Laboratories that run assays in microplates need to keep them warm and mixed for minutes or hours, without supervision. They need a benchtop incubating shaker with a lid. It moves two plates in a small circle inside a warm chamber, and the user sets time, speed and temperature on the front. Gloved users load and unload it many times a day. Plates sometimes spill, so the chamber is wiped with 70% ethanol and the plate carrier must come out for autoclaving at 121 °C. Opening the lid must cut the heat and stop the shaking without the user doing anything else.

The maker builds laboratory equipment in small series. It has sheet-metal, machining, welding, painting and assembly shops, and regular suppliers of mouldings, castings, rubber, springs, electronics and standard parts.

| Need | Target or limit |
|---|---|
| Plates | two, ANSI/SLAS footprint 127.76 x 85.48 mm, up to 44 mm high and 250 g each, held at every speed offered |
| Shaking | circle of 2 to 4 mm diameter, 200 to 1,000 rpm |
| Temperature | 30 to 90 °C in a 20 °C room; plates within ±1 °C at 37 °C |
| Warm-up, empty, 20 to 90 °C | 15 min at most, shaking or not |
| Spill kept off electrical parts | 200 ml |
| Hand forces | plate in 25 N, lid up 15 N at most; the open lid stays up and bears a 20 N push at its rim |
| Size, lid shut | 370 deep x 300 wide x 250 mm high at most |
| Mass | 13 kg at most |
| Mains | 230 V, detachable lead with IEC C13 connector |
| Safety | IEC 61010-1, 61010-2-010 and 61010-2-051 |
| Volume | 600 a year |
| Works cost | 700 euros at most |

---

**What shakes, and how hard**

I start with the force, because everything that moves has to be paid for in it. I take the middle of the permitted orbit, 3 mm, which is a throw of 1.5 mm. I aim for 1,200 rpm so that 1,000 is not the machine's limit. Then each moving kilogram pulls with (125.7 rad/s)² x 0.0015 m = 24 N. A 4 mm orbit would make that 32 N. A 250 g plate pulls 6 N against whatever holds it.

That decides how to heat. A hotplate under the plates is the obvious alternative. At 128 x 172 x 8 mm in aluminium it weighs 0.48 kg, adds 11 N of shaking force and needs mains leads that flex twenty times a second. Warm air needs neither. So the tray is thin perforated stainless sheet inside a fixed chamber, with the drive underneath in the cool.

**Keeping the plate from turning**

An eccentric alone would let the shaking plate spin. Rubber posts would hold it loosely, but one plate in one nest sits 44 mm off centre, and the posts would twist and give the far wells a different orbit. I use three idler cranks with the same 1.5 mm throw, on a 45 mm radius round the main crank. Every point then describes the same circle.

Four parallel cranks bind if their centres disagree. The seats in the chassis and shaking plate are therefore 0.03 mm over the bearing size, and the rings are bonded in while the drive is turned by hand. The idlers run in 608 bearings and the eccentric in a 6001, all stock sizes.

A motor directly under the crank would be simplest. Below the main bearings' housing there are 21.5 mm down to the bottom plate, and a 15 W motor is 45 mm long before any coupling. With a 20 mm coupling the machine grows from 225 to about 268 mm, over the 250 limit. So the motor sits beside the crank and drives it by a 3 mm round belt from a 27 to a 60 mm pulley. Its 3,000 rpm becomes 1,350, which leaves a tenth in hand.

The counterweight is a steel half-disc of 36 mm radius, 8 mm thick. Its moment about the shaft is about 1.6 kg mm, which cancels 1.09 kg at the throw. I estimate 0.95 kg moving with the tray empty and 1.45 kg with two 250 g plates. The remainder at full load is 0.36 x 24 = 9 N, small against 11 kg standing on rubber feet.

**Holding plates that users only push down**

Clamps would cost the user a second action. Instead each plate drops between leaf springs. Two end springs press it against two dividers on the tray's centre line with about 3 N each, and a side spring presses it against a stop with about 5 N. The end springs lean over the plate's top edge, so they also push down, though not on a 44 mm plate. The dividers are 2.5 mm stainless, bevelled at the top, with tenons welded into the tray's own holes.

The tray comes off its four dome nuts for the autoclave. Its studs stand on 138 x 140 mm, so it can't be fitted crosswise.

**Heat, air and a fan that costs nothing**

The chamber is 204 x 180 x 89 mm inside, with 8 mm of foam on the walls, 12 under the floor and 20 in the lid. Conduction through the foam comes to about 0.47 W/K, or 33 W at 90 °C. The metal to be warmed is about 2.5 kg, or 1.2 kJ/K, so 70 K takes 84 kJ.

A second motor for a fan would add cost. I put a 132 mm fan on top of the main crank. It throws air out over a ring heater, up the walls and back through the 109 holes in the tray, or round the plates where they cover these. The price is that air moves only while the tray does, so the controller cuts the heater's duty to 40% at rest. That sets the heater's rating. A 200 W ring would then give 80 W and take about 23 minutes. A 500 W ring gives 200 W and takes about 8.

A Pt100 probe stands in a front corner, away from the heater, with its tip level with the plates. A manual-reset cut-out at 130 °C sits under the floor directly below the ring, in series with it.

A finger passes the 24 mm gap before and behind the tray, and would touch ring and fan. So a flat guard of 1 mm perforated stainless covers the ring, with a 138 mm opening for the fan. It lies 11 mm below the tray, too close for a 12 mm finger to slip between. It stands on four posts welded to the floor. Once the tray is off, four screws free it, so that the floor can be wiped.

**Keeping a spill out of the works**

Shaft and studs have to pass through the floor, and a sliding seal on an orbiting stud would wear. So the liner is a welded pan, and the five passages are sleeves that stand 8 mm above its floor. They hold back 204 x 180 x 8 mm, less the sleeves, or 0.28 l. A 10 mm stud in a 16 mm sleeve keeps 1.5 mm clear at the end of its orbit. A 25 mm washer on each stud, and the fan's disc on the shaft, shed drips outside the sleeves. Heater, posts and probe seal on copper rings.

**The lid**

The lid weighs about 2 kg and swings on two shoulder screws at the back. Lifting it takes about 20 N x 108 / 245 = 9 N at the tab. Its centre of mass passes over the hinge at about 75°, and at 100° its back edge rests on the shell, so it needs no strut.

That stop is only 17.5 mm below the pivots. A 20 N push back at the rim, 245 mm up, and the lid's own lean put about 175 N on each pivot, or up to twice that on one if it comes at a corner, so they get welded bosses behind the sheet.

A sprung plunger beside the chamber follows the lid and frees a microswitch within the first 4° of opening. The heater relay's input is fed through that switch, so the heat goes off whatever the controller does. A solid-state relay can fail closed, though, and would leave only the cut-out. A second relay, electromechanical and fed through the same switch, therefore stands in series with it. The controller brakes the motor at once and resumes when the lid shuts, so a quick look does not end a run.

**Making 600 a year**

Three housing moulds at perhaps 30,000 euros each would add 50 euros to every machine over three years. Base, shell and lid are therefore 1.5 mm steel, laser-cut, bent or rolled, welded and powder-coated. Liner, guard and tray are cut from stainless, and liner and tray bent. Chassis and shaking plate are milled from 10 mm aluminium, with each plate's bearing seats bored in one set-up. Cranks, pillars, pulleys and pivots are turned, and the crank journals ground.

Motor, heater, supply, relays, switches, bearings and inlet are bought. An unbroken clear foil covers display, lamps and start key, so ethanol can't get in there.

**Order of assembly**

The base is welded and painted, then gets its panel parts and lid switch. The drive is built on the bench and enters from below. Floor foam and liner follow from above, then heater, drip washers and fan. The shell comes down on a sponge band and is held by four screws, and the rim seal is pushed on. Plunger, wiring and bottom plate come next, and guard, tray and lid last.

**Check against the brief**

Four changes are still to be worked out, and the model that follows doesn't have them: a motor for the fan, a catch for the open lid, a heater with more surface and a second lid switch. All hold up its release, the fan motor too unless the buyer waives ±1 °C at rest.

- Plates: met for size, with 50 mm of headroom. Holding 250 g at 1,200 rpm is to be tested: 6 N of pull meets 5 to 6 N of spring, so friction supplies the margin. Until it passes, the controller offers 1,000 rpm at most, a pull of 4.1 N. The springs' force is an estimate, so that speed needs the test as well.
- Shaking: 3 mm, met; speed up to 1,000 rpm within the belt's ratio, to be tested under full load. At 200 rpm the motor turns at only 444, and whether it runs steadily there is to be tested too.
- Temperature range: 90 °C met by calculation; 30 °C, with the drive's warmth below, to be tested.
- Evenness of ±1 °C: to be tested while the tray shakes, and missed at rest, when the fan stands still. Two plates cover nearly all of the tray's holes, so the air has to go round them, and they overhang the tray by about 9 mm, above the heater ring. Must ±1 °C hold at rest? Then the fan, now on the crank, needs its own motor, for which room is still to be found: a question for the buyer.
- Warm-up: about 8 min at rest by calculation; to be tested.
- Spill: met in the chamber, 0.28 l; each liner needs a leak test. On the housing top liquid can follow the plunger down to the lid switch, which is therefore sealed to IP67 and has moulded leads. What drips on from there is to be tested, as are the knob, the power switch and the open vents in the back wall.
- Plate in: estimated at 18 N; to be tested. The end springs' tips open almost to the chamber wall as a plate passes.
- Lid: about 9 N, met. It stays open and needs about 75 mm free behind the housing. The 20 N push is missed forward, where 4 N shuts the lid. A hand-released catch has to take the other 16 N, or 16 N x 0.245 m = 3.9 N m about the hinge, and its place is still to be worked out. Backward, 0.42 m above the bench, the push makes 8.5 N m. With the rear feet under the housing, 90 mm behind the crank, that is about what tips the machine. They therefore stand 121 mm behind it, on a bottom plate that reaches out behind the housing, which adds 108 N x 0.031 m = 3.3 N m; to be tested.
- Lid interlock: heat off at once, met if one of the two relays fails closed, but missed if the plunger jams or the one switch that feeds both sticks. The motor stops only if the controller obeys. A second switch with its own plunger has to feed the second relay and work the motor's brake input directly. Unbraked, tray and fan would run on. The turning parts have about 0.0002 kg m², and the motor brakes with 0.11 N m at the crank, so from 1,000 rpm, or 105 rad/s, they stop in about 0.2 s; to be tested.
- Cleaning: met by material; tray, springs and dividers are all stainless. Missed for ethanol vapour: it ignites from about 360 °C, and the heater may reach 480 °C. The heater needs more surface, still to be worked out, to stay well below. Ethanol only when cold and unplugged.
- Size: met, 337 x 266 x 225 mm over nose, bottom plate, lid and pivot heads.
- Mass: met, 11 kg.
- Mains: met, C14 inlet.
- Safety standards, including outside temperature and fingers reaching the heater past the tray: to be tested. So are the guard's own heat and its effect on warm-up.
- Volume: met; no made piece needs a mould.
- Cost: not costed, so the 700 euros aren't shown; parts and hours have to be added up before release. Bent sheet, stock bearings, one motor for tray and fan, and a lid without struts serve it. The second relay, second lid switch, catch, guard, larger heater and perhaps a fan motor add to it.

Two weaknesses remain in the drive. The counterweight sits below the tray, so a rocking couple of about 2 N m is left, against some 12 N m of weight over the feet. The idlers' clips have 0.1 mm of play, which may be heard at full speed with heavy plates. If a run under full load confirms it, shim rings have to take up the play.

design.py (build123d, millimetres) builds the pieces and their assembly, and ends with product, the parts list, where each made piece names the folder of its shop programs. Its other words: bodies: what moves as one, the first standing still; joins: how the copies of a body hold; joints: a tree, each at 0 in the pose drawn; after: joints that move first; loose: taken away before the rest moves; stops: copies that meet at the end of a range; loops: pins that close a linkage; couples: gears, screws, belts and cables; followers: pushed along until they touch; springs: their two ends; cables: drawn only; order: each copy with the way it comes from, and how far; show: about six seconds of the product at work; comes_out: pulls right out; bends: pressed aside as the other moves; in_place: wound, tied or threaded where it sits; carries: the load of its use; yearly: how many are made in a year; spec: the ratings, loads, sizes and flows of such a product. Part 1 of 3:

FILE: design.py
"""Benchtop incubating microplate shaker. The drive's axis is z; the control panel faces +x."""
from math import asin, atan2, cos, degrees, hypot, radians, sin, tan

from build123d import *


UP = (Align.CENTER, Align.CENTER, Align.MIN)
DOWN = (Align.CENTER, Align.CENTER, Align.MAX)
CUT = Mode.SUBTRACT
FLIP = Rot(180, 0, 0)
CLEAR = {2: 2.4, 3: 3.4, 4: 4.5, 5: 5.5, 6: 6.6, 10: 10.5}  # clearance holes by thread
CLINCH_HOLE, STANDOFF_HOLE = 5.4, 4.2
EDGE, TAP_RUNOUT = 0.5, 3  # the chamfer on turned ends, and the drilled depth behind a blind thread
REAM_STOCK, REAM_SHORT = 0.2, 0.5


def corners(x, y):
    return [(x, y), (-x, y), (-x, -y), (x, -y)]


def polar(r, *angles):
    return [(r * cos(radians(a)), r * sin(radians(a))) for a in angles]


# Housing: one sheet thickness, bent at an inside radius of one thickness
T = 1.5
HALF_D, HALF_W = 116, 125
FOOT_D, FOOT_H = 25, 6
BASE_Z, DECK_Z, SHELL_Z, LID_Z = FOOT_H + T, 94.5, 189.5, 225
DECK_UNDER = DECK_Z - T
DECK_FRONT, SLOPE, SLOPE_L, NOSE_R, CHIN_R = 117, 20, 76, 22, 20
REAR_LIP, FRONT_LIP = -80, 136  # the opening in the underside
HATCH_X, HATCH_Y = (-104, 162), 78  # between the feet the lips are cut back to let tools in
FEET = [(x, y) for x in (-121, 149) for y in (-110, 110)]
REAR_FEET, FRONT_FEET = FEET[:2], FEET[2:]  # the rear pair stands behind the housing, against a push on the open lid
BOTTOM_X = (-134, 167)
BOTTOM_SCREWS = [(x, y) for x in (-90, 149) for y in (-90, 90)]
BAND_T, BAND_W, BAND_R, BAND_BACK, BAND_SQUEEZE = 6, 8, 2, 0.2, 1.7
SHELL_H = SHELL_Z - DECK_Z - BAND_T + BAND_SQUEEZE
SHELL_PILLARS = corners(95, 105)
PILLAR_D, PILLAR_THREAD, PILLAR_MOUTH, TOMMY_D = 10, 12, 6.4, 4
SHELL_PILLAR_L = SHELL_Z - T - DECK_Z
SINK_D, SINK_HOLE = 9.2, 7.2  # for DIN 963 M5
SEAM = 0.2  # root gap of the welded box corners, drawn without the bead

# Lid
LID_BACK, LID_FRONT, LID_EDGE, LID_R, LID_HALF = -125, 122, 185, 18, 127
EAR_END, EAR_DROP = -87, 12
TAB_ROOT, TAB_TIP, TAB_L, TAB_SLOPE, TAB_R = 156, 126, 16, 30, 14
HINGE_X, HINGE_Z, LID_OPEN = -109, 180.5, 100
# The back wall ends where its edge meets the shell with the lid open
LID_STOP_Z = HINGE_Z + ((LID_BACK - HINGE_X) * cos(radians(LID_OPEN)) + HALF_D + HINGE_X) / sin(radians(LID_OPEN))
PANEL_Z, PANEL_GAP = 196.5, 0.5
LID_POSTS = [(x, y) for x in (-104, 92) for y in (-110, 110)]
POST_D, POST_L, POST_THREAD = 8, LID_Z - PANEL_Z - 2 * T, 9
PIVOT_D, PIVOT_L, PIVOT_THREAD, COLLAR_D, COLLAR_T, HEAD_D, HEAD_H = 6.9, 4.1, 7, 12, 1.3, 9.5, 2.5
SLOT_W, SLOT_DEEP = 1.5, 1.5
RELIEF_W, PIVOT_RELIEF, STUD_RELIEF = 1.5, 3, 3.8  # thread reliefs
BUSH_BORE, EAR_HOLE, BUSH_D, BUSH_L, BUSH_FLANGE, BUSH_FLANGE_T = 7, 9, 8.8, 1.9, 13, 1.4
BOSS_L = 8

# Lid sensor and buffer
PLUNGER_AT, BUFFER_AT = (45, 110), (45, -110)
PLUNGER_D, PLUNGER_GUIDE, PLUNGER_TRAVEL, CAP_D, CAP_H, CAP_BORE, CAP_DEEP = 5, 5.3, 11.5, 11, 6.5, 4.9, 3.3
BUFFER_D, BUFFER_HOLE = 12, 5
BRACKET_X, BRACKET_Z, BRACKET_W = (8, 22, 52), 69, 24
PLUNGER_Z = BRACKET_Z - PLUNGER_TRAVEL
PLUNGER_L = PANEL_Z - CAP_H + CAP_DEEP - PLUNGER_Z
TIP_D, TIP_L, E_GROOVE, E_CLIP_T, E_GROOVE_W = 2.4, 4, 4, 0.7, 0.75  # cam and DIN 6799 groove
E_CLIP_Z = DECK_UNDER - PLUNGER_TRAVEL - E_CLIP_T
SPRING_WIRE, SPRING_D, SPRING_COILS, SPRING_FREE, SPRING_L = 0.5, 6.8, 9, 27, E_CLIP_Z - BRACKET_Z - T
SWITCH_T, SWITCH_PIN, SWITCH_PITCH, SWITCH_STROKE, SWITCH_SET = 6.4, (-2.5, 8.9), 9.5, 0.9, 2
SWITCH_AT = (PLUNGER_AT[0] - PLUNGER_D / 2 + SWITCH_STROKE - SWITCH_PIN[1], PLUNGER_AT[1] + SWITCH_PIN[0])
SWITCH_HOLES, NUT_PLATE, NUT_PLATE_T = [(0, side * SWITCH_PITCH / 2) for side in (-1, 1)], (6, 18), 2
SWITCH_SCREWS = [(SWITCH_AT[0] + x, SWITCH_AT[1] + y) for x, y in SWITCH_HOLES]

# Chamber
LINER_X, LINER_Y, LINER_T, LINER_RIM = 103, 91, 1, 4
PAD_T, WALL_PAD_T, LID_PAD_T, PAD_X, PAD_Y, WALL_PAD_H = 6, 8, 20, 108, 98, 80
LINER_GAP = 2 * PAD_T  # two pads lie under the floor
LINER_Z = DECK_Z + LINER_GAP
FLOOR_Z = LINER_Z + LINER_T
SEAL_IN, SEAL_OUT, SEAL_H, SEAL_LIP, SEAL_GRIP, SEAL_WALL, SEAL_BACK = 2.5, 9, 8.2, 3, 0.2, 0.6, 1
SLEEVE_D, SLEEVE_BORE, SLEEVE_L, SLEEVE_RISE = 18, 16, 20, 8
RING_T, RING_D = 1, {4: 8, 6: 10, 10: 14}  # DIN 7603, by thread
GLAND_D, GLAND_L, GLAND_FLATS, GLAND_H = 10, 10, 14, 3  # brazed on the heater's legs
HEATER_R, HEATER_D, HEATER_GAP, HEATER_BEND, HEATER_POST, HEATER_END_Z = 83, 6.5, 16, 10, 15, 86
LUG_Z, LUG_T = FLOOR_Z + RING_T + HEATER_POST, 1
HEATER_Z = LUG_Z + LUG_T / 2 - HEATER_D / 2
GLAND_Z = FLOOR_Z + RING_T - HEATER_Z
HEATER_LUGS = corners(42, 82)
HEATER_LEGS = [(HEATER_R * cos(radians(HEATER_GAP)) + HEATER_BEND * sin(radians(HEATER_GAP)),
                side * (HEATER_R * sin(radians(HEATER_GAP)) - HEATER_BEND * cos(radians(HEATER_GAP)))) for side in (1, -1)]
CUTOUT_AT, CUTOUT_EARS, CUTOUT_EAR_T = (-HEATER_R, 0), [(-12, 0), (12, 0)], 1  # right under the heater
CUTOUT_HOLE, SOCKET_HOLE, STUD_FLANGE_T = 38, 26, 1
PROBE_AT, PROBE_L = (92, 78), 50  # in a corner, far from the heater, its tip level with the plates
# The fan turns with the shaker, so the controller lowers the heater's duty with the speed, to 40% at rest
FAN_R, FAN_T, FAN_Z, BLADES, BLADE_SPAN, BLADE_H = 66, 1, 120.5, 8, (34, 62), 15
HUB_D, HUB_H, HUB_THREAD, HUB_SCREWS = 24, 14, 8, polar(8.5, 60, 180, 300)

# Drive
THROW, SHAFT_D, ECCENTRIC_D, SHOULDER_D, SHOULDER_L, FLAT_DEEP = 1.5, 8, 12, 11, 2, 0.5
BEARING_D, BEARING_W, BEARING_LIP = 22, 7, 19  # 608
BIG_BEARING_D, BIG_BEARING_W, BIG_BEARING_LIP = 28, 8, 25  # 6001
BEARING_SEAT, BIG_BEARING_SEAT = BEARING_D + 0.03, BIG_BEARING_D + 0.03
JOURNAL_D = SHAFT_D - 0.01
MAIN_SEAT_D, PIN_D, WEIGHT_BORE = SHAFT_D + 0.005, ECCENTRIC_D + 0.005, ECCENTRIC_D + 0.02  # the main crank's bearings are pressed on, k5
PLATE_T, CHASSIS_X, CHASSIS_Y, CHASSIS_PILLAR_L = 10, 70, 118, 40
NOTCH_X, NOTCH = 37, 34  # in the chassis, to reach the lid switch
CHASSIS_PILLARS, IDLERS = corners(62, 108), polar(45, 0, 120, 240)
CHASSIS_TOP = DECK_UNDER - CHASSIS_PILLAR_L
CHASSIS_Z = CHASSIS_TOP - PLATE_T
WEIGHT_R, WEIGHT_HUB_R, WEIGHT_T = 36, 14, 8
CRANK_RISE = WEIGHT_T + 2 * SHOULDER_L
TABLE_Z, TABLE_R, ARM_W = CHASSIS_TOP + CRANK_RISE, 62, 18
WEB_D, JOURNAL_L, CLIP_GROOVE, CLIP_GROOVE_W, CLIP_T = 15, 9.5, 7.6, 0.9, 0.8  # DIN 471 groove
HOUSING_D, HOUSING_L, FLANGE_D, FLANGE_T, HOUSING_SCREWS = 28, 24, 48, 5, polar(19, 60, 180, 300)
HOUSING_SPIGOT, SPACER_D, SPACER_BORE, SPACER_L = HOUSING_D - 0.03, BEARING_D - 0.2, 18, 8
MAIN_SEAT_L = 2 * BEARING_W + SPACER_L
BELT_D, GROOVE_R, BELT_CENTRES, BELT_Z = 3, 1.65, 89, 16
CRANK_PITCH, MOTOR_PITCH, CRANK_HUB, MOTOR_HUB, PULLEY_W, PULLEY_HUB_L = 60, 27, 22, 18, 6, 9
PULLEY_Z = BELT_Z - PULLEY_W / 2
PULLEY_L = CHASSIS_TOP - MAIN_SEAT_L - PULLEY_Z
PULLEY_SCREW_Z, WEIGHT_SCREW_Z, HUB_SCREW_Z = PULLEY_W + PULLEY_HUB_L / 2, WEIGHT_T / 2, HUB_H / 2
CRANK_LOW, CRANK_HIGH = PULLEY_Z - CHASSIS_TOP, FAN_Z + FAN_T + HUB_H - CHASSIS_TOP
ECCENTRIC_TOP, FLAT_L = CRANK_RISE + BIG_BEARING_W, 6
CRANK_FLATS = [(SHAFT_D / 2 - FLAT_DEEP, CRANK_LOW + PULLEY_SCREW_Z), (THROW + ECCENTRIC_D / 2 - FLAT_DEEP, SHOULDER_L + WEIGHT_SCREW_Z),
               (SHAFT_D / 2 - FLAT_DEEP, CRANK_HIGH - HUB_H + HUB_SCREW_Z)]
MOTOR_AT, MOTOR_D, MOTOR_L, MOTOR_BOSS, MOTOR_SHAFT, MOTOR_SCREWS = (0, -BELT_CENTRES), 42, 45, 16, 5, polar(15, 45, 135, 225, 315)
MOTOR_PLATE_T, MOTOR_PLATE_SLOTS = 3, [(-33, 0), (33, 0)]
MOTOR_PLATE_SCREWS = [(x + MOTOR_AT[0], y + MOTOR_AT[1]) for x, y in MOTOR_PLATE_SLOTS]
STUDS, STUD_D, STUD_THREAD = corners(69, 70), 10, 8
SLEEVES = [*STUDS, (0, 0)]
TRAY_POST, DRIP_D, DRIP_T = 15, 25, 1.5

# Tray: two nests for the ANSI/SLAS 1 microplate, 127.76 x 85.48
TRAY_Z, TRAY_T, TRAY_HALF, TRAY_FLANGE, TRAY_FLANGE_L = 146.5, 1.5, 78, 9, 124
STUD_L = TRAY_Z - TRAY_T - TRAY_POST - DRIP_T - TABLE_Z - PLATE_T
HOLE_D, HOLE_PITCH = 9.5, 12
TRAY_HOLES = [(i * HOLE_PITCH, j * HOLE_PITCH) for i in range(-5, 6) for j in range(-5, 6) if abs(i) + abs(j) <= 8]
# The guard keeps fingers that reach past the tray off heater and fan; it passes the lid's seal and the tray's posts
GUARD_X, GUARD_Y, GUARD_T, GUARD_Z, GUARD_BORE, GUARD_STUD_HOLE = 98, 86, 1, FLOOR_Z + POST_L, 138, 15
GUARD_POSTS = corners(90, 50)
GUARD_HOLES = [(84, 0), (-84, 0), *[hole for xy in ((84, 12), (84, 24), (84, 36), (84, 60), (84, 72), (72, 24), (72, 36), (72, 48),
                                                    (60, 48), (48, 60), (48, 72), (36, 72), (24, 72)) for hole in corners(*xy)]]
ARROW, ARROW_Y, ENGRAVED = [(59, -1.6), (70, -1.6), (70, -3.2), (74, 0), (70, 3.2), (70, 1.6), (59, 1.6)], 44, 0.3
DIVIDER_T, DIVIDER_W, DIVIDER_H, DIVIDER_Y, TIP_R = 2.5, 30, 33, 4 * HOLE_PITCH, 1.5
DIVIDER_LAND, DIVIDER_BEVEL = 0.4, 15
TENON_L, TENON_GAP = 2.5, 3
# Each nest has two end springs, which press against the dividers, and a side spring, which presses against a stop.
LEAF_R, LEAF_W, END_LEAF_Y, SIDE_LEAF_X = 1.2, 22, 47, 29
END_LEAF = [(69, -TRAY_T), (88.2, -TRAY_T), (88.2, 7), (83.2, 18.5), (88, 28.5), (94, 31.5)]
END_LEAF_T, END_LEAF_FREE = 0.3, 5
SIDE_LEAF = [(73, 0), (65, 0), (65, 6), (62, 13.5), (67, 25), (72, 29)]
SIDE_LEAF_T, SIDE_LEAF_FREE = 0.25, 9  # for over 5 N
SIDE_STOP, SIDE_STOP_T = [(73, 0), (63.9, 0), (63.9, 22), (68, 29)], 0.8
SBS_L, SBS_W, SBS_H, SBS_FLANGE, SBS_BODY = 127.76, 85.48, 14.35, 2.41, (82, 124)

# Control panel: x to the right and y up the slope, from the middle of the overlay
PANEL = Plane((DECK_FRONT, 0, DECK_Z), x_dir=(0, 1, 0), z_dir=(sin(radians(SLOPE)), 0, cos(radians(SLOPE)))).location * Pos(0, -SLOPE_L / 2)
OVERLAY_X, OVERLAY_Y, OVERLAY_T, FOIL_T, FOIL_R = 123, 37.5, 0.18, 0.125, 1
SKIN = FOIL_T + OVERLAY_T
ROCKER_AT, ROCKER_CUT, KNOB_AT, KEY_AT, DISPLAY_AT = (-92, -7), (13, 19.2), (58, 12), (81, -12), (6, -11)
LAMPS, LAMP_HOLE, LAMP_D, LAMP_H = [(-24, 6 - 8 * k) for k in range(4)], 4.5, 3.7, 4
ROCKER_WINDOW, DISPLAY_SIZE, KEY_HOLE, SHAFT_HOLE = (13.2, 20.5), (37.6, 19), 22, 9
DISPLAY_WINDOW, DISPLAY_T = [side + 1 for side in DISPLAY_SIZE], 8
LIGHT_DROP, LIGHT_SPACER_D, DISPLAY_SPACERS = 0.5, 5, corners(5.08, 7.62)  # lamps and display end so far under the foil
SHAFT_LIP = 6.2  # the foil closes round the encoder's shaft
KNOB_D, KNOB_H, KNOB_Z, KNOB_BORE, KNOB_DEEP, KNOB_SCREW_Z = 30, 11.5, 1.5, 6.1, 8.2, 4.5
BOARD_DROP, BOARD_T, BOARD_X, BOARD_Y = 12, 1.6, (-42, 94), 30
BOARD_POSTS = [(x, y) for x in (-36, 68) for y in (-25, 25)]
BOARD_PLUGS = {"supply": (-24, 24), "motor": (-8, 24), "relay": (8, 24), "lid": (21, 24), "probe": (34, 24), "coil": (47, 24)}
ENCODER_H, ENCODER_PINS, ENCODER_LUG = 6.5, [(-2.5, -7.5), (0, -7.5), (2.5, -7.5), (-2.5, 7), (2.5, 7)], 5.6
KEY_PINS, LAMP_PINS = corners(6.25, 2.5), [(-1.27, 0), (1.27, 0)]
DISPLAY_PINS = [(side * 2.54 * (k - 2.5), -side * 7.62) for side in (1, -1) for k in range(6)]
ROCKER_FORCE, PUSH_FORCE, DETENT_TORQUE = 3, 5, 10  # as rated: the rocker's toggle and the encoder's dome in N, its detent in N mm

# Mains parts
INLET = Plane((-HALF_D, -60, 34), x_dir=(0, 1, 0), z_dir=(-1, 0, 0)).location  # fuse uppermost, so that the leads pass under the chassis
INLET_CUT = (27.5, 32)  # its margin is masked from paint, for the snaps
SUPPLY, SUPPLY_SCREWS = Pos(103, -60, BASE_Z) * Rot(0, 0, 90), [(-27.5, 0), (27.5, 0)]  # they may enter 2 at most
RELAY, RELAY_SCREWS = Pos(103, 60, BASE_Z) * Rot(0, 0, 90), [(-23.8, 0), (23.8, 0)]
# The lid relay stands in series with the heater relay; its tabs: two for the contact, two for the coil
LID_RELAY, LID_RELAY_H, LID_RELAY_TABS = Pos(145, 30, BASE_Z) * Rot(0, 0, 90), 30, [(-12, -7), (-12, 7), (6, 7), (14, 7)]
INLET_PINS = [(-7, 3), (7, 3), (0, 7)]  # neutral, live, earth
SUPPLY_TERMINALS = [(32, 7.62 * (k - 2) - 3.5, 17.5) for k in range(5)]  # live, neutral, earth, minus, plus
RELAY_TERMINALS = [(x, y, 17.5) for x in (-24.3, 24.3) for y in (-12.7, 12.7)]
VENT_L, VENT_W, VENT_PITCH, VENTS = 30, 3, 8, 12
# Earth studs under the deck: one for the inlet alone, and one each for liner, chassis, shell and bottom plate; all seats are masked from paint
EARTH_STUDS, TERMINAL_T, WASHER_T, NUT_H = [*[(-96, y) for y in (-38, -24, 40, 60)], (100, -50)], 0.75, 0.5, 3.2
LINER_EARTH_AT, SHELL_EARTH_AT, BOTTOM_EARTH_AT = (-40, -44), (-78, HALF_W - T, 130), (55, -75)
CHASSIS_EARTHS, TABLE_EARTH_AT = [(-45, 85), (-25, 85)], (0, 48)
WIRE_GROMMET = (10, 14, 18, 2)  # a ring terminal passes
WIRE_GROMMETS = [(LINER_EARTH_AT[0], LINER_EARTH_AT[1] + 23), (SHELL_EARTH_AT[0], 107.5)]
PAD_HOLES = [(20, SLEEVES), (16, [PROBE_AT]), (11, HEATER_LUGS), (44, [(LINER_EARTH_AT[0], LINER_EARTH_AT[1] + 13)])]
# Two runs of wire hang in clips under the deck, clear of the drive: supply and heater
RUNS, CLIP_X, P_CLIP_D, P_CLIP_W, P_CLIP_T, P_CLIP_LEGS, P_CLIP_REACH = (-118, 22), 38, 5, 10, 1.2, 2.6, 10.5
RUN_Z = DECK_UNDER - P_CLIP_T - P_CLIP_D / 2
CLIP_STUDS = [(x, y + P_CLIP_REACH) for y in RUNS for x in (-CLIP_X, CLIP_X)]


def at(points, z=0, turn=Location()):
    return [Pos(*point, z) * turn for point in points]


def pierce(d, points, z=0, on=Location(), deep=6):
    """Holes through the sheet of the piece that is being built."""
    with Locations(*[on * place for place in at(points, z)]):
        Cylinder(d / 2, deep, mode=CUT)


def bent(points, radii, t):
    """The section of a bent sheet: the points run along one face, and the metal lies to their left."""
    with BuildSketch() as section:
        with BuildLine():
            FilletPolyline(*points, radius=radii)
            offset(amount=t, side=Side.LEFT)
        make_face()
    return section.sketch


def folded_box(x, y, h, t):
    """An open box on z = 0. The side walls lap the end walls, and the corners are welded."""
    with BuildPart() as box:
        for plane, half, along, wing in ((Plane.XZ, x, y, y - t - SEAM), (Plane.YZ, y, x, x)):
            with BuildSketch(plane):
                add(bent([(-half, h), (-half, 0), (half, 0), (half, h)], 2 * t, t))
            extrude(amount=along - 2 * t, both=True)
            with BuildSketch(plane), Locations((t / 2 - half, h), (half - t / 2, h)):
                Rectangle(t, h - 2 * t, align=(Align.CENTER, Align.MAX))
            extrude(amount=wing, both=True)
    return box.part


# ---- Base
def base_outline():
    """Chin, nose, slope and deck, from the underside round to the bottom of the back wall."""
    run = SLOPE_L + NOSE_R
    nose = (DECK_FRONT + run * cos(radians(SLOPE)), DECK_Z - run * sin(radians(SLOPE)))
    chin = (nose[0] - (nose[1] - BASE_Z) * tan(radians(SLOPE)), BASE_Z)
    return [chin, nose, (DECK_FRONT, DECK_Z), (-HALF_D, DECK_Z), (-HALF_D, BASE_Z)], [CHIN_R, NOSE_R, 2 * T, 2 * T, 2 * T]


def make_base():
    points, radii = base_outline()
    with BuildPart() as base:
        with BuildSketch(Plane.XZ):
            add(bent([(FRONT_LIP, BASE_Z), *points, (REAR_LIP, BASE_Z)], radii, T))
        extrude(amount=HALF_W - T, both=True)
        with BuildSketch(Plane(PANEL)):
            add(panel_windows(ROCKER_CUT))
            with Locations(KEY_AT):
                Circle(KEY_HOLE / 2)
            with Locations(*BOARD_POSTS):
                Circle(STANDOFF_HOLE / 2)
        with BuildSketch(Plane.XY.offset(DECK_Z)):
            add(service_holes())
            for d, points in ((SLEEVE_BORE, [*SLEEVES, PROBE_AT]), (4, EARTH_STUDS + CLIP_STUDS), (5, SHELL_PILLARS), (CLEAR[5], CHASSIS_PILLARS),
                              (CLEAR[4], HEATER_LUGS), (CLEAR[6], [PLUNGER_AT]), (WIRE_GROMMET[1], WIRE_GROMMETS)):
                with Locations(*points):
                    Circle(d / 2)
        with BuildSketch(Plane(INLET)):  # IEC 60320 C14 inlet and vents
            Rectangle(*INLET_CUT)
            with Locations((100, -30)), GridLocations(VENT_PITCH, 0, VENTS, 1):
                SlotOverall(VENT_L, VENT_W, rotation=90)
        with BuildSketch(Plane.XY.offset(BASE_Z + T)):
            with Locations(*FRONT_FEET, *BOTTOM_SCREWS):
                Circle(CLINCH_HOLE / 2)
            with Locations((sum(HATCH_X) / 2, 0)):
                RectangleRounded(HATCH_X[1] - HATCH_X[0], 2 * HATCH_Y, 5)
        extrude(amount=-T, mode=CUT)
    return base.part


def service_holes():
    """In deck and floor pad: the cut-out comes away downward, and a socket reaches the heater's nuts."""
    x, y = HEATER_LEGS[0]
    with BuildSketch() as holes:
        with Locations(CUTOUT_AT):
            Circle(CUTOUT_HOLE / 2)
        with Locations((x, 0)):
            SlotCenterToCenter(2 * y, SOCKET_HOLE, rotation=90)
    return holes.sketch


def panel_windows(rocker):
    with BuildSketch() as windows:
        with Locations(ROCKER_AT):
            Rectangle(*rocker)
        with Locations(DISPLAY_AT):
            Rectangle(*DISPLAY_WINDOW)
        with Locations(*LAMPS):
            Circle(LAMP_HOLE / 2)
        with Locations(KNOB_AT):
            Circle(SHAFT_HOLE / 2)
    return windows.sketch


def make_base_cheek():
    points, radii = base_outline()
    with BuildPart() as cheek:
        with BuildSketch():
            with BuildLine():
                FilletPolyline(*points, radius=radii, close=True)
            make_face()
        extrude(amount=T, dir=(0, 0, 1))
    return cheek.part


def make_bottom_plate():
    with BuildPart() as plate:
        with BuildSketch():
            with Locations((sum(BOTTOM_X) / 2, 0)):
                RectangleRounded(BOTTOM_X[1] - BOTTOM_X[0], 2 * (HALF_W - T), 5)
            with Locations(*REAR_FEET):
                Circle(CLINCH_HOLE / 2, mode=CUT)
            with Locations(*FRONT_FEET, *BOTTOM_SCREWS, BOTTOM_EARTH_AT,
                           *[(relay * place).position for relay in (RELAY, LID_RELAY) for place in at(RELAY_SCREWS, -BASE_Z)]):
                Circle(CLEAR[4] / 2, mode=CUT)
            with Locations(*[(SUPPLY * place).position for place in at(SUPPLY_SCREWS, -BASE_Z)]):
                Circle(CLEAR[3] / 2, mode=CUT)
            with Locations((55, 0)), GridLocations(0, VENT_PITCH, 1, VENTS):
                SlotOverall(VENT_L, VENT_W, mode=CUT)
        extrude(amount=T)
    return plate.part


def make_switch_bracket():
    back, upright, front = BRACKET_X
    with BuildPart() as bracket:
        with BuildSketch(Plane.XZ.offset(-SWITCH_AT[1])):
            add(bent([(back, DECK_UNDER - T), (upright, DECK_UNDER - T), (upright, BRACKET_Z), (front, BRACKET_Z)], [T, 2 * T], T))
        extrude(amount=BRACKET_W / 2, both=True)
        pierce(PLUNGER_GUIDE, [PLUNGER_AT], BRACKET_Z)
        with BuildSketch(Plane.XY.offset(BRACKET_Z)), Locations(*SWITCH_SCREWS):  # to set the switch to the plunger
            SlotCenterToCenter(SWITCH_SET, CLEAR[2])
        extrude(amount=T, mode=CUT)
    return bracket.part


def make_nut_plate():  # so that the lid switch is set from below with one tool
    with BuildPart() as plate:
        with BuildSketch():
            RectangleRounded(*NUT_PLATE, 1)
            with Locations(*SWITCH_HOLES):
                Circle(1, mode=CUT)
        extrude(amount=NUT_PLATE_T)
    return plate.part


def make_front_foil():  # clear and self-adhesive, unbroken over display, lamps and start key
    with BuildPart() as foil:
        with BuildSketch():
            RectangleRounded(2 * OVERLAY_X, 2 * OVERLAY_Y, FOIL_R)
            with Locations(ROCKER_AT):
                Rectangle(*ROCKER_WINDOW, mode=CUT)
            with Locations(KNOB_AT):
                Circle(SHAFT_LIP / 2, mode=CUT)
        extrude(amount=FOIL_T)
    return foil.part


def make_overlay():  # laminated on the front foil, which closes its windows
    with BuildPart() as overlay:
        with BuildSketch():
            Ellipse(OVERLAY_X, OVERLAY_Y)
            add(panel_windows(ROCKER_WINDOW), mode=CUT)
        extrude(amount=OVERLAY_T)
    return overlay.part


def make_knob():
    with BuildPart() as knob:
        Cylinder(KNOB_D / 2, KNOB_H, align=UP)
        chamfer(knob.edges().filter_by(GeomType.CIRCLE), EDGE)
        drilled(KNOB_BORE, KNOB_DEEP)
        set_screw_hole(KNOB_SCREW_Z)
    return knob.part


def board_pins():
    """The holes for the leads of the parts that reach the panel, by size."""
    def spread(places, pins):
        return [(x + u, y + v) for x, y in places for u, v in pins]
    return {1: spread([KNOB_AT], ENCODER_PINS) + spread([DISPLAY_AT], DISPLAY_PINS), 0.9: spread(LAMPS, LAMP_PINS),
            1.3: spread([KEY_AT], KEY_PINS), 2.6: spread([KNOB_AT], [(-ENCODER_LUG, 0), (ENCODER_LUG, 0)])}


def make_board():
    with BuildPart() as board:
        with BuildSketch():
            with Locations((sum(BOARD_X) / 2, 0)):
                Rectangle(BOARD_X[1] - BOARD_X[0], 2 * BOARD_Y)
            for d, points in {3.2: BOARD_POSTS, **board_pins()}.items():
                with Locations(*points):
                    Circle(d / 2, mode=CUT)
        extrude(amount=BOARD_T)
    return board.part


# ---- Chamber
def make_band():  # self-adhesive EPDM sponge, drawn at its free thickness
    with BuildPart() as band:
        with BuildSketch():
            outer = RectangleRounded(2 * (HALF_D - BAND_BACK), 2 * (HALF_W - BAND_BACK), BAND_R)
            RectangleRounded(outer.width - 2 * BAND_W, outer.rectangle_height - 2 * BAND_W, BAND_R, mode=CUT)
        extrude(amount=BAND_T)
    return band.part


def make_shell():
    with BuildPart() as shell:
        add(FLIP * folded_box(HALF_D, HALF_W, SHELL_H, T))
        Box(2 * (LINER_X + 1), 2 * (LINER_Y + 1), 2 * T, mode=CUT)
        with Locations(*SHELL_PILLARS):
            CounterSinkHole(SINK_HOLE / 2, SINK_D / 2, 2 * T, 90)
        pierce(PLUNGER_GUIDE, [PLUNGER_AT])
        pierce(BUFFER_HOLE, [BUFFER_AT])
        pierce(CLEAR[4], [(HINGE_X, HINGE_Z - SHELL_Z)], on=Plane.XZ.location, deep=2 * HALF_W)
    return shell.part


def make_liner():
    with BuildPart() as liner:
        add(folded_box(LINER_X, LINER_Y, SHELL_Z + LINER_RIM - LINER_Z, LINER_T))
        for d, points in ((SLEEVE_D + 0.1, SLEEVES), (CLEAR[GLAND_D], HEATER_LEGS), (CLEAR[4], HEATER_LUGS), (CLEAR[6], [PROBE_AT])):
            pierce(d, points)
    return liner.part


def make_sleeve():  # welded tight all round, and carried on through the floor pad
    return ring(SLEEVE_D, SLEEVE_BORE, SLEEVE_L)


def make_lid_pad():
    with BuildPart() as pad:
        Box(2 * PAD_X, 2 * PAD_Y, LID_PAD_T, align=UP)
    return pad.part


def make_floor_pad():
    with BuildPart() as pad:
        with BuildSketch():
            Rectangle(2 * PAD_X, 2 * PAD_Y)
            add(service_holes(), mode=CUT)
            for d, points in PAD_HOLES:
                with Locations(*points):
                    Circle(d / 2, mode=CUT)
        extrude(amount=PAD_T)
    return pad.part


def make_guard():
    with BuildPart() as guard:
        with BuildSketch():
            RectangleRounded(2 * GUARD_X, 2 * GUARD_Y, 5)
            Circle(GUARD_BORE / 2, mode=CUT)
            for d, points in ((HOLE_D, GUARD_HOLES), (GUARD_STUD_HOLE, STUDS), (CLEAR[4], GUARD_POSTS), (CLEAR[6], [PROBE_AT])):
                with Locations(*points):
                    Circle(d / 2, mode=CUT)
        extrude(amount=GUARD_T)
    return guard.part


def make_guard_post():  # as the lid's, but stainless, and welded upright on the liner's floor
    return make_lid_post()


def make_wall_pad():
    with BuildPart() as pad:
        Box(2 * PAD_Y, WALL_PAD_H, WALL_PAD_T, align=UP)
    return pad.part


def seal_section():
    """A thin arch, soft enough for the lid's weight, on a slot that grips the liner's rim; x runs outward from the liner's inner face."""
    with BuildSketch() as hollow:
        with Locations((SEAL_WALL - SEAL_IN, SEAL_WALL)):
            Rectangle(SEAL_IN + SEAL_OUT - 2 * SEAL_WALL, SEAL_H - 2 * SEAL_WALL, align=Align.MIN)
        fillet(hollow.vertices().group_by(Axis.Y)[-1], SEAL_H / 2 - SEAL_WALL)
        Rectangle(2 * SEAL_IN, 2 * (LINER_RIM + SEAL_BACK), mode=CUT)
    with BuildSketch() as section:
        Polygon((-SEAL_IN, -SEAL_LIP), (SEAL_GRIP, -SEAL_LIP), (SEAL_GRIP, LINER_RIM), (LINER_T - SEAL_GRIP, LINER_RIM),
                (LINER_T - SEAL_GRIP, 0), (SEAL_OUT, 0), (SEAL_OUT, SEAL_H), (-SEAL_IN, SEAL_H), align=None)
        fillet(section.vertices().group_by(Axis.Y)[-1], SEAL_H / 2)
        add(hollow.sketch, mode=CUT)
    return section.sketch


def seal(half):
    with BuildPart() as strip:
        with BuildSketch(Plane.YZ):
            add(seal_section())
        extrude(amount=half + SEAL_OUT, both=True)
        for side in (-1, 1):
            split(bisect_by=Plane((side * half, 0, 0), z_dir=(-side, 1, 0)))  # mitres
    return strip.part


def make_side_seal():
    return seal(LINER_X - LINER_T)


def make_end_seal():
    return seal(LINER_Y - LINER_T)


def drilled(d, deep, on=Location()):
    """A blind hole up from z = 0, ending in the drill's point."""
    with Locations(on):
        Cylinder(d / 2, deep, align=UP, mode=CUT)
    with Locations(on * Pos(0, 0, deep)):
        Cone(d / 2, 0, 0.3 * d, align=UP, mode=CUT)


def tapped(d, deep, on=Location()):
    """A blind thread up from z = 0, and the tap drill's hole behind it."""
    with Locations(on):
        Cylinder(d / 2, deep, align=UP, mode=CUT)
    drilled({3: 2.5, 4: 3.3, 5: 4.2}[d], deep + TAP_RUNOUT, on)


def set_screw_hole(z, d=4):
    with Locations(Pos(0, 0, z) * Rot(0, 90, 0)):
        Cylinder(d / 2, 20, align=UP, mode=CUT)


def pillar(length):
    with BuildPart() as bar:
        Cylinder(PILLAR_D / 2, length, align=UP)
        chamfer(bar.edges().filter_by(GeomType.CIRCLE), EDGE)
        for end in (Location(), Pos(0, 0, length) * FLIP):
            tapped(5, PILLAR_THREAD, end)
            with Locations(end):
                Cone(PILLAR_MOUTH / 2, 0, PILLAR_MOUTH / 2, align=UP, mode=CUT)
    return bar.part


def make_shell_pillar():  # screwed on a clinch stud with a tommy bar
    with BuildPart() as bar:
        add(pillar(SHELL_PILLAR_L))
        with Locations(Pos(0, 0, SHELL_PILLAR_L / 2) * Rot(0, 90, 0)):
            Cylinder(TOMMY_D / 2, 2 * PILLAR_D, mode=CUT)
    return bar.part


def make_plunger():
    with BuildPart() as plunger:
        Cone(TIP_D / 2, PLUNGER_D / 2, TIP_L, align=UP)
        with Locations((0, 0, TIP_L)):
            Cylinder(PLUNGER_D / 2, PLUNGER_L - TIP_L, align=UP)
        chamfer(plunger.edges().group_by(Axis.Z)[-1], EDGE)
        groove(PLUNGER_D, E_GROOVE, E_GROOVE_W, (0, 0, E_CLIP_Z - PLUNGER_Z))
    return plunger.part


def groove(d, floor, wide, place):
    with Locations(place):
        add(ring(d + 1, floor, wide), mode=CUT)


def ring(d, bore, h):
    with BuildPart() as tube:
        Cylinder(d / 2, h, align=UP)
        Hole(bore / 2)
    return tube.part


def make_plunger_cap():
    with BuildPart() as cap:
        Cylinder(CAP_D / 2, CAP_H, align=UP)
        chamfer(cap.edges().group_by(Axis.Z)[-1], EDGE)
        drilled(CAP_BORE - REAM_STOCK, CAP_DEEP + REAM_SHORT)
        Cylinder(CAP_BORE / 2, CAP_DEEP, align=UP, mode=CUT)
    return cap.part


def make_plunger_spring():
    return ring(SPRING_D, SPRING_D - 2 * SPRING_WIRE, SPRING_L)


# ---- Lid
def make_lid():
    edge = LID_EDGE - T / 2
    tab = Plane((LID_FRONT, 0, edge), x_dir=(0, 1, 0), z_dir=(-sin(radians(TAB_SLOPE)), 0, -cos(radians(TAB_SLOPE))))
    tip = tab.from_local_coords((0, TAB_L))
    with BuildPart() as lid:
        with BuildSketch(Plane.XZ):
            add(bent([(tip.X, tip.Z), (LID_FRONT, edge), (LID_FRONT, LID_Z), (LID_BACK, LID_Z), (LID_BACK, LID_STOP_Z)], [T, LID_R, 2 * T], T))
        extrude(amount=LID_HALF, both=True)
        with BuildSketch(Plane.XY.offset(edge + T * tan(radians(45 - TAB_SLOPE / 2)))):  # the skirt ends where the tab's bend begins
            with Locations((LID_FRONT, TAB_ROOT / 2 + LID_HALF / 2), (LID_FRONT, -TAB_ROOT / 2 - LID_HALF / 2)):
                Rectangle(4 * TAB_L, LID_HALF)
        extrude(amount=-TAB_L, mode=CUT)
        with BuildSketch(tab):
            with Locations((0, T)):
                Rectangle(2 * LID_HALF, TAB_L, align=(Align.CENTER, Align.MIN))
            with BuildLine():
                FilletPolyline((-TAB_ROOT / 2, T), (-TAB_TIP / 2, TAB_L), (TAB_TIP / 2, TAB_L), (TAB_ROOT / 2, T), radius=[0, TAB_R, TAB_R, 0], close=True)
            make_face(mode=CUT)
        extrude(amount=T, mode=CUT)
    return lid.part


def make_lid_cheek():
    low = LID_EDGE - EAR_DROP
    with BuildPart() as cheek:
        with BuildSketch():
            with BuildLine():
                FilletPolyline((LID_BACK, low), (EAR_END, low), (EAR_END + EAR_DROP, LID_EDGE), (LID_FRONT, LID_EDGE), (LID_FRONT, LID_Z), (LID_BACK, LID_Z),
                               radius=[3, 3, 3, 0.5, LID_R, 2 * T], close=True)
            make_face()
            with Locations((HINGE_X, HINGE_Z)):
                Circle(EAR_HOLE / 2, mode=CUT)
        extrude(amount=T)
    return cheek.part


def make_lid_panel():
    with BuildPart() as panel:
        with BuildSketch():
            with Locations(((LID_BACK + LID_FRONT) / 2, 0)):
                RectangleRounded(LID_FRONT - LID_BACK - 2 * (T + PANEL_GAP), 2 * (LID_HALF - PANEL_GAP), 1)
            with Locations(*LID_POSTS):
                Circle(CLEAR[4] / 2, mode=CUT)
        extrude(amount=T)
    return panel.part


def make_lid_post():
    with BuildPart() as post:
        Cylinder(POST_D / 2, POST_L, align=UP)
        chamfer(post.edges().group_by(Axis.Z)[0], EDGE)
        tapped(4, POST_THREAD)
    return post.part


def make_pivot_screw():
    with BuildPart() as pivot:
        Cylinder(2, PIVOT_THREAD, align=DOWN)
        Cylinder(PIVOT_D / 2, PIVOT_L, align=UP)
        with Locations((0, 0, PIVOT_L)):
            Cylinder(COLLAR_D / 2, COLLAR_T, align=UP)
            Cylinder(HEAD_D / 2, COLLAR_T + HEAD_H, align=UP)
        chamfer(pivot.edges().group_by(Axis.Z)[0] + pivot.edges().group_by(Axis.Z)[-1], EDGE)
        groove(4, PIVOT_RELIEF, RELIEF_W, FLIP)
        with Locations((0, 0, PIVOT_L + COLLAR_T + HEAD_H)):
            Box(COLLAR_D, SLOT_W, SLOT_DEEP, align=DOWN, mode=CUT)
    return pivot.part


def make_pivot_boss():  # welded inside the shell
    return ring(POST_D, 4, BOSS_L)


def make_pivot_bush():  # shut in between the shell and the screw's collar
    with BuildPart() as bush:
        Cylinder(BUSH_FLANGE / 2, BUSH_FLANGE_T, align=DOWN)
        Cylinder(BUSH_D / 2, BUSH_L, align=UP)
        Hole(BUSH_BORE / 2)
    return bush.part


# ---- Drive
def make_chassis():
    with BuildPart() as chassis:
        with BuildSketch():
            RectangleRounded(2 * CHASSIS_X, 2 * CHASSIS_Y, 8)
            with Locations((0, -CHASSIS_Y)):
                SlotCenterToCenter(2 * (CHASSIS_Y - BELT_CENTRES), MOTOR_D + 6, rotation=90, mode=CUT)
            with Locations((NOTCH_X, CHASSIS_Y)):
                RectangleRounded(NOTCH, 2 * NOTCH, 5, mode=CUT)
        extrude(amount=PLATE_T)
        Hole(HOUSING_D / 2)
        with Locations(*at(IDLERS, PLATE_T)):
            CounterBoreHole(BEARING_LIP / 2, BEARING_SEAT / 2, BEARING_W)
        with Locations(*CHASSIS_PILLARS):
            Hole(CLEAR[5] / 2)
        with Locations(*HOUSING_SCREWS, *MOTOR_PLATE_SCREWS, *CHASSIS_EARTHS):
            Hole(2)
    return chassis.part


def make_chassis_pillar():
    return pillar(CHASSIS_PILLAR_L)


def make_bearing_housing():
    with BuildPart() as housing:
        Cylinder(HOUSING_SPIGOT / 2, HOUSING_L, align=DOWN)
        with Locations((0, 0, -PLATE_T)):
            Cylinder(FLANGE_D / 2, FLANGE_T, align=DOWN)
        CounterBoreHole(BEARING_LIP / 2, BEARING_SEAT / 2, MAIN_SEAT_L)
        with Locations(*HOUSING_SCREWS):
            Hole(CLEAR[4] / 2)
    return housing.part


def make_bearing_spacer():
    return ring(SPACER_D, SPACER_BORE, SPACER_L)


def make_main_crank():
    with BuildPart() as crank:
        with Locations((0, 0, CRANK_LOW)):
            Cylinder(JOURNAL_D / 2, CRANK_HIGH - CRANK_LOW, align=UP)
        chamfer(crank.edges().filter_by(GeomType.CIRCLE), EDGE)
        Cylinder(MAIN_SEAT_D / 2, MAIN_SEAT_L, align=DOWN)
        Cylinder(SHOULDER_D / 2, SHOULDER_L, align=UP)
        with Locations((THROW, 0, SHOULDER_L)):
            Cylinder(PIN_D / 2, ECCENTRIC_TOP - SHOULDER_L, align=UP)
        with Locations(*[(x, 0, z) for x, z in CRANK_FLATS]):  # flats for the set screws
            Box(2, ECCENTRIC_D, FLAT_L, align=(Align.MIN, Align.CENTER, Align.CENTER), mode=CUT)
    return crank.part


def make_idler_crank():
    with BuildPart() as crank:
        with Locations((0, 0, SHOULDER_L)):
            Cylinder(WEB_D / 2, WEIGHT_T, align=UP)
        for end in (FLIP, Pos(THROW, 0, CRANK_RISE)):
            with Locations(end):
                Cylinder(SHOULDER_D / 2, SHOULDER_L, align=DOWN)
                Cylinder(JOURNAL_D / 2, JOURNAL_L, align=UP)
            groove(SHAFT_D, CLIP_GROOVE, CLIP_GROOVE_W, end * Pos(0, 0, BEARING_W))
        chamfer(crank.edges().group_by(Axis.Z)[0] + crank.edges().group_by(Axis.Z)[-1], EDGE)
    return crank.part


def make_counterweight():
    with BuildPart() as weight:
        with BuildSketch() as outline:
            Circle(WEIGHT_R)
            split(bisect_by=Plane.YZ, keep=Keep.BOTTOM)
            Circle(WEIGHT_HUB_R)
            fillet(outline.vertices().filter_by(lambda v: abs(v.X) < 0.01), 3)
        extrude(amount=WEIGHT_T)
        Hole(WEIGHT_BORE / 2)
        set_screw_hole(WEIGHT_SCREW_Z)
    return weight.part


def make_shaking_plate():
    with BuildPart() as plate:
        with BuildSketch() as outline:
            Circle(TABLE_R)
            for x, y in STUDS[:2]:
                SlotCenterToCenter(2 * hypot(x, y), ARM_W, rotation=degrees(atan2(y, x)))
            fillet(outline.vertices().filter_by(lambda v: abs(hypot(v.X, v.Y) - TABLE_R) < 0.01), 10)
        extrude(amount=PLATE_T)
        with Locations(FLIP):
            CounterBoreHole(BIG_BEARING_LIP / 2, BIG_BEARING_SEAT / 2, BIG_BEARING_W)
        with Locations(*at(IDLERS, turn=FLIP)):
            CounterBoreHole(BEARING_LIP / 2, BEARING_SEAT / 2, BEARING_W)
        with Locations(*STUDS):
            Hole(CLEAR[5] / 2)
        with Locations(TABLE_EARTH_AT):
            Hole(2)
    return plate.part


def make_tray_stud():
    with BuildPart() as stud:
        Cylinder(STUD_D / 2, STUD_L, align=UP)
        Cylinder(2.5, STUD_L + STUD_THREAD, align=UP)
        chamfer(stud.edges().group_by(Axis.Z)[0] + stud.edges().group_by(Axis.Z)[-1], EDGE)
        groove(5, STUD_RELIEF, RELIEF_W, (0, 0, STUD_L))
        tapped(5, PILLAR_THREAD)
    return stud.part


def pulley(pitch, hub, bore):
    with BuildPart() as wheel:
        Cylinder(pitch / 2 + BELT_D / 2, PULLEY_W, align=UP)
        with Locations((0, 0, PULLEY_W / 2)):
            Torus(pitch / 2 - BELT_D / 2 + GROOVE_R, GROOVE_R, mode=CUT)
            add(Pos(0, 0, -GROOVE_R) * ring(pitch + 2 * BELT_D, pitch - BELT_D + 2 * GROOVE_R, 2 * GROOVE_R), mode=CUT)
        Cylinder(hub / 2, PULLEY_W + PULLEY_HUB_L, align=UP)
        Cylinder(SHOULDER_D / 2, PULLEY_L, align=UP)
        Hole(bore / 2)
        set_screw_hole(PULLEY_SCREW_Z)
    return wheel.part


def make_crank_pulley():
    return pulley(CRANK_PITCH, CRANK_HUB, SHAFT_D)


def make_motor_pulley():
    return pulley(MOTOR_PITCH, MOTOR_HUB, MOTOR_SHAFT)


def make_motor_plate():
    with BuildPart() as plate:
        with BuildSketch():
            RectangleRounded(82, MOTOR_D, 4)
            Circle(MOTOR_BOSS / 2 + 0.15, mode=CUT)
            with Locations(*MOTOR_SCREWS):
                Circle(CLEAR[3] / 2, mode=CUT)
            with Locations(*MOTOR_PLATE_SLOTS):  # to tension the belt
                SlotCenterToCenter(4, CLEAR[4], rotation=90, mode=CUT)
        extrude(amount=MOTOR_PLATE_T)
    return plate.part


def make_fan():
    root, tip = BLADE_SPAN
    with BuildPart() as fan:
        with BuildSketch():
            Circle(FAN_R)
            with PolarLocations(0, BLADES), Locations((root - FAN_T, 0)):  # each blade is bent up out of its notch
                Rectangle(FAN_R, BLADE_H + 2 * FAN_T, align=Align.MIN, mode=CUT)
            Circle(SHAFT_D / 2 + 0.1, mode=CUT)
            with Locations(*HUB_SCREWS):
                Circle(CLEAR[3] / 2, mode=CUT)
        extrude(amount=FAN_T)
        with BuildSketch(Plane.YZ.offset(root)):
            add(bent([(-FAN_T, 0), (2 * FAN_T, 0), (2 * FAN_T, BLADE_H)], 2 * FAN_T, FAN_T))
        blade = extrude(amount=tip - root, mode=Mode.PRIVATE)
        with PolarLocations(0, BLADES):
            add(blade)
    return fan.part


def make_fan_hub():
    with BuildPart() as hub:
        add(ring(HUB_D, SHAFT_D, HUB_H))
        for place in at(HUB_SCREWS):
            tapped(3, HUB_THREAD, place)
        set_screw_hole(HUB_SCREW_Z)
    return hub.part


# ---- Tray; z = 0 is its floor
def make_tray():
    with BuildPart() as tray:
        with BuildSketch(Plane.YZ):
            add(bent([(TRAY_HALF, -TRAY_FLANGE), (TRAY_HALF, 0), (-TRAY_HALF, 0), (-TRAY_HALF, -TRAY_FLANGE)], 2 * TRAY_T, TRAY_T))
        extrude(amount=TRAY_HALF, both=True)
        with BuildSketch():
            RectangleRounded(2 * TRAY_HALF, 2 * (TRAY_HALF - 2 * TRAY_T), 6)
            Rectangle(TRAY_FLANGE_L, 3 * TRAY_HALF)
        extrude(amount=2 * TRAY_FLANGE, both=True, mode=Mode.INTERSECT)
        with BuildSketch():
            with Locations(*TRAY_HOLES):
                Circle(HOLE_D / 2)
            with Locations(*STUDS):
                Circle(CLEAR[5] / 2)
        extrude(amount=TRAY_FLANGE, both=True, mode=CUT)
        for y in (-ARROW_Y, ARROW_Y):
            with BuildSketch(Plane((0, y, 0))):
                Polygon(*ARROW, align=None)
                offset(amount=-ENGRAVED, kind=Kind.INTERSECTION, mode=CUT)
            extrude(amount=-ENGRAVED, mode=CUT)
    return tray.part


def make_divider():
    """Lying flat; y = 0 stands on the tray."""
    side = (DIVIDER_T - DIVIDER_LAND) / 2
    with BuildPart() as divider:
        with BuildSketch() as outline:
            with Locations((0, -TENON_L)):
                Rectangle(DIVIDER_W, TENON_L + DIVIDER_H, align=(Align.CENTER, Align.MIN))
            fillet(outline.vertices().group_by(Axis.Y)[-1], TIP_R)
            with GridLocations(HOLE_PITCH, 0, 2, 1):
                Rectangle(TENON_GAP, TENON_L, align=(Align.CENTER, Align.MAX), mode=CUT)
        extrude(amount=DIVIDER_T)
        with BuildSketch(Plane.YZ):
            for face, land in ((0, side), (DIVIDER_T, DIVIDER_T - side)):
                Polygon((DIVIDER_H, face), (DIVIDER_H, land), (DIVIDER_H - side / tan(radians(DIVIDER_BEVEL)), face), align=None)
        extrude(amount=DIVIDER_W, both=True, mode=CUT)
    return divider.part


def leaf(points, radii, t):
    with BuildPart() as strip:
        with BuildSketch(Plane.XZ):
            add(bent(points[::-1], radii, t))
        extrude(amount=LEAF_W / 2, both=True)
        fillet(strip.edges().filter_by(lambda e: abs(e.length - t) < 0.001).group_by(Axis.Z)[-1], TIP_R)
    return strip.part


def make_end_spring():
    return leaf(END_LEAF, [LEAF_R + END_LEAF_T, LEAF_R + END_LEAF_T, LEAF_R, LEAF_R], END_LEAF_T)


def make_side_spring():
    return leaf(SIDE_LEAF, [LEAF_R + SIDE_LEAF_T, LEAF_R + SIDE_LEAF_T, LEAF_R, LEAF_R + SIDE_LEAF_T], SIDE_LEAF_T)

def make_side_stop():
    return leaf(SIDE_STOP, 2 * SIDE_STOP_T, SIDE_STOP_T)


# ---- Bought parts
def make_screw(d, length, head, high, drive="cross"):
    with BuildPart() as screw:
        Cylinder(head / 2, high, align=UP)
        fillet(screw.edges().group_by(Axis.Z)[-1], high * (0.55 if drive == "cross" else 0.1))
        Cylinder(d / 2, length, align=DOWN)
        chamfer(screw.edges().group_by(Axis.Z)[0], 0.12 * d)
        with BuildSketch(Plane.XY.offset(high)):
            if drive == "cross":
                Rectangle(d, d / 5)
                Rectangle(d / 5, d)
            else:
                RegularPolygon(0.4 * d, 6, major_radius=False)
        extrude(amount=-high / 2, mode=CUT)
    return screw.part


def make_pan_screw(d, length):  # ISO 7045
    return make_screw(d, length, *{2: (4, 1.6), 3: (5.6, 2.4), 4: (8, 3.1), 5: (9.5, 3.7)}[d])


def make_cap_screw(d, length):  # ISO 4762
    return make_screw(d, length, {4: 7, 5: 8.5}[d], d, "socket")


def make_slotted_screw():  # DIN 963 M5 x 12
    with BuildPart() as screw:
        Cone(2.5, SINK_D / 2, SINK_D / 2 - 2.5, align=DOWN)
        Cylinder(2.5, 12, align=DOWN)
        Box(SINK_D, 1.2, 1.2, align=DOWN, mode=CUT)
    return screw.part


def make_set_screw(length):  # ISO 4026 M4
    with BuildPart() as screw:
        Cylinder(2, length, align=DOWN)
        chamfer(screw.edges().group_by(Axis.Z)[0], 0.48)
        with BuildSketch():
            RegularPolygon(1, 6, major_radius=False)
        extrude(amount=-2.3, mode=CUT)
    return screw.part


def make_nut(d, flats, high):  # ISO 4032, and hexagon standoffs
    with BuildPart() as nut:
        with BuildSketch():
            RegularPolygon(flats / 2, 6, major_radius=False)
            Circle(d / 2, mode=CUT)
        extrude(amount=high)
    return nut.part


def make_lock_nut():  # ISO 10511 M4
    with BuildPart() as nut:
        add(make_nut(4, 7, NUT_H))
        add(ring(6.2, 4, 5))
    return nut.part


def make_dome_nut():  # DIN 1587 M5
    with BuildPart() as nut:
        Cylinder(3.8, 10, align=UP)
        fillet(nut.edges().group_by(Axis.Z)[-1], 3.6)
        add(make_nut(5, 8, 4))
        Cylinder(2.5, 7, align=UP, mode=CUT)
    return nut.part


def make_post(d, flats, high):  # male-female hexagon standoff
    with BuildPart() as post:
        add(make_nut(d, flats, high))
        Cylinder(d / 2, 2, align=UP)
        Cylinder(d / 2, STUD_THREAD, align=DOWN)
    return post.part


def make_weld_stud(d, length, flange):
    with BuildPart() as stud:
        Cylinder(d / 2, length, align=UP)
        Cylinder(flange / 2, STUD_FLANGE_T, align=UP)
    return stud.part


def make_sealing_ring(d):  # DIN 7603 A
    return ring(RING_D[d], d + 0.2, RING_T)


def make_clinch_nut():  # M4
    with BuildPart() as nut:
        Cylinder(3.95, 2, align=UP)
        Cylinder(CLINCH_HOLE / 2, 0.9, align=DOWN)
        Hole(2)
    return nut.part


def make_inner_ring(bore, d, wide):
    with BuildPart() as inner:
        add(ring(d, bore, wide))
        chamfer(inner.edges().filter_by(GeomType.CIRCLE).filter_by(lambda e: e.radius < bore / 2 + 0.1), 0.3)
    return inner.part


def make_outer_ring(inner, d, wide):
    with BuildPart() as outer:
        add(ring(d, inner + 0.1, wide))
        chamfer(outer.edges().filter_by(GeomType.CIRCLE).filter_by(lambda e: e.radius > d / 2 - 0.1), 0.3)
        with Locations((0, 0, 0), (0, 0, wide)):  # the seals lie below the faces
            Cylinder(d / 2 - 1.5, 0.6, mode=CUT)
    return outer.part


def make_circlip():  # DIN 471 8 x 0.8
    with BuildPart() as clip:
        with BuildSketch():
            with Locations((0, 0.3)):
                Circle(5)
            with Locations((0, -4.5)):
                RectangleRounded(6.6, 4.4, 1)
            Circle(CLIP_GROOVE / 2, mode=CUT)
            Rectangle(1.8, 8, align=(Align.CENTER, Align.MAX), mode=CUT)
            with Locations((-2.1, -5.4), (2.1, -5.4)):
                Circle(0.6, mode=CUT)
        extrude(amount=CLIP_T)
    return clip.part


def make_e_clip():  # DIN 6799 4
    with BuildPart() as clip:
        add(ring(9, E_GROOVE, E_CLIP_T))
        Box(5, 3.4, 2, align=(Align.MIN, Align.CENTER, Align.CENTER), mode=CUT)
    return clip.part


def make_toothed_washer():  # DIN 6797 A, M4, pressed flat
    with BuildPart() as washer:
        add(ring(8, 4.3, WASHER_T))
        with PolarLocations(4, 8):
            Box(2, 1.2, 2, mode=CUT)
    return washer.part


def make_foot():
    with BuildPart() as foot:
        Cone(FOOT_D / 2 - 1, FOOT_D / 2, FOOT_H, align=DOWN)
        fillet(foot.edges().group_by(Axis.Z)[0], 0.8)
        with Locations(Pos(0, 0, -FOOT_H) * FLIP):
            CounterBoreHole(2.15, 4.5, FOOT_H - 2)
    return foot.part
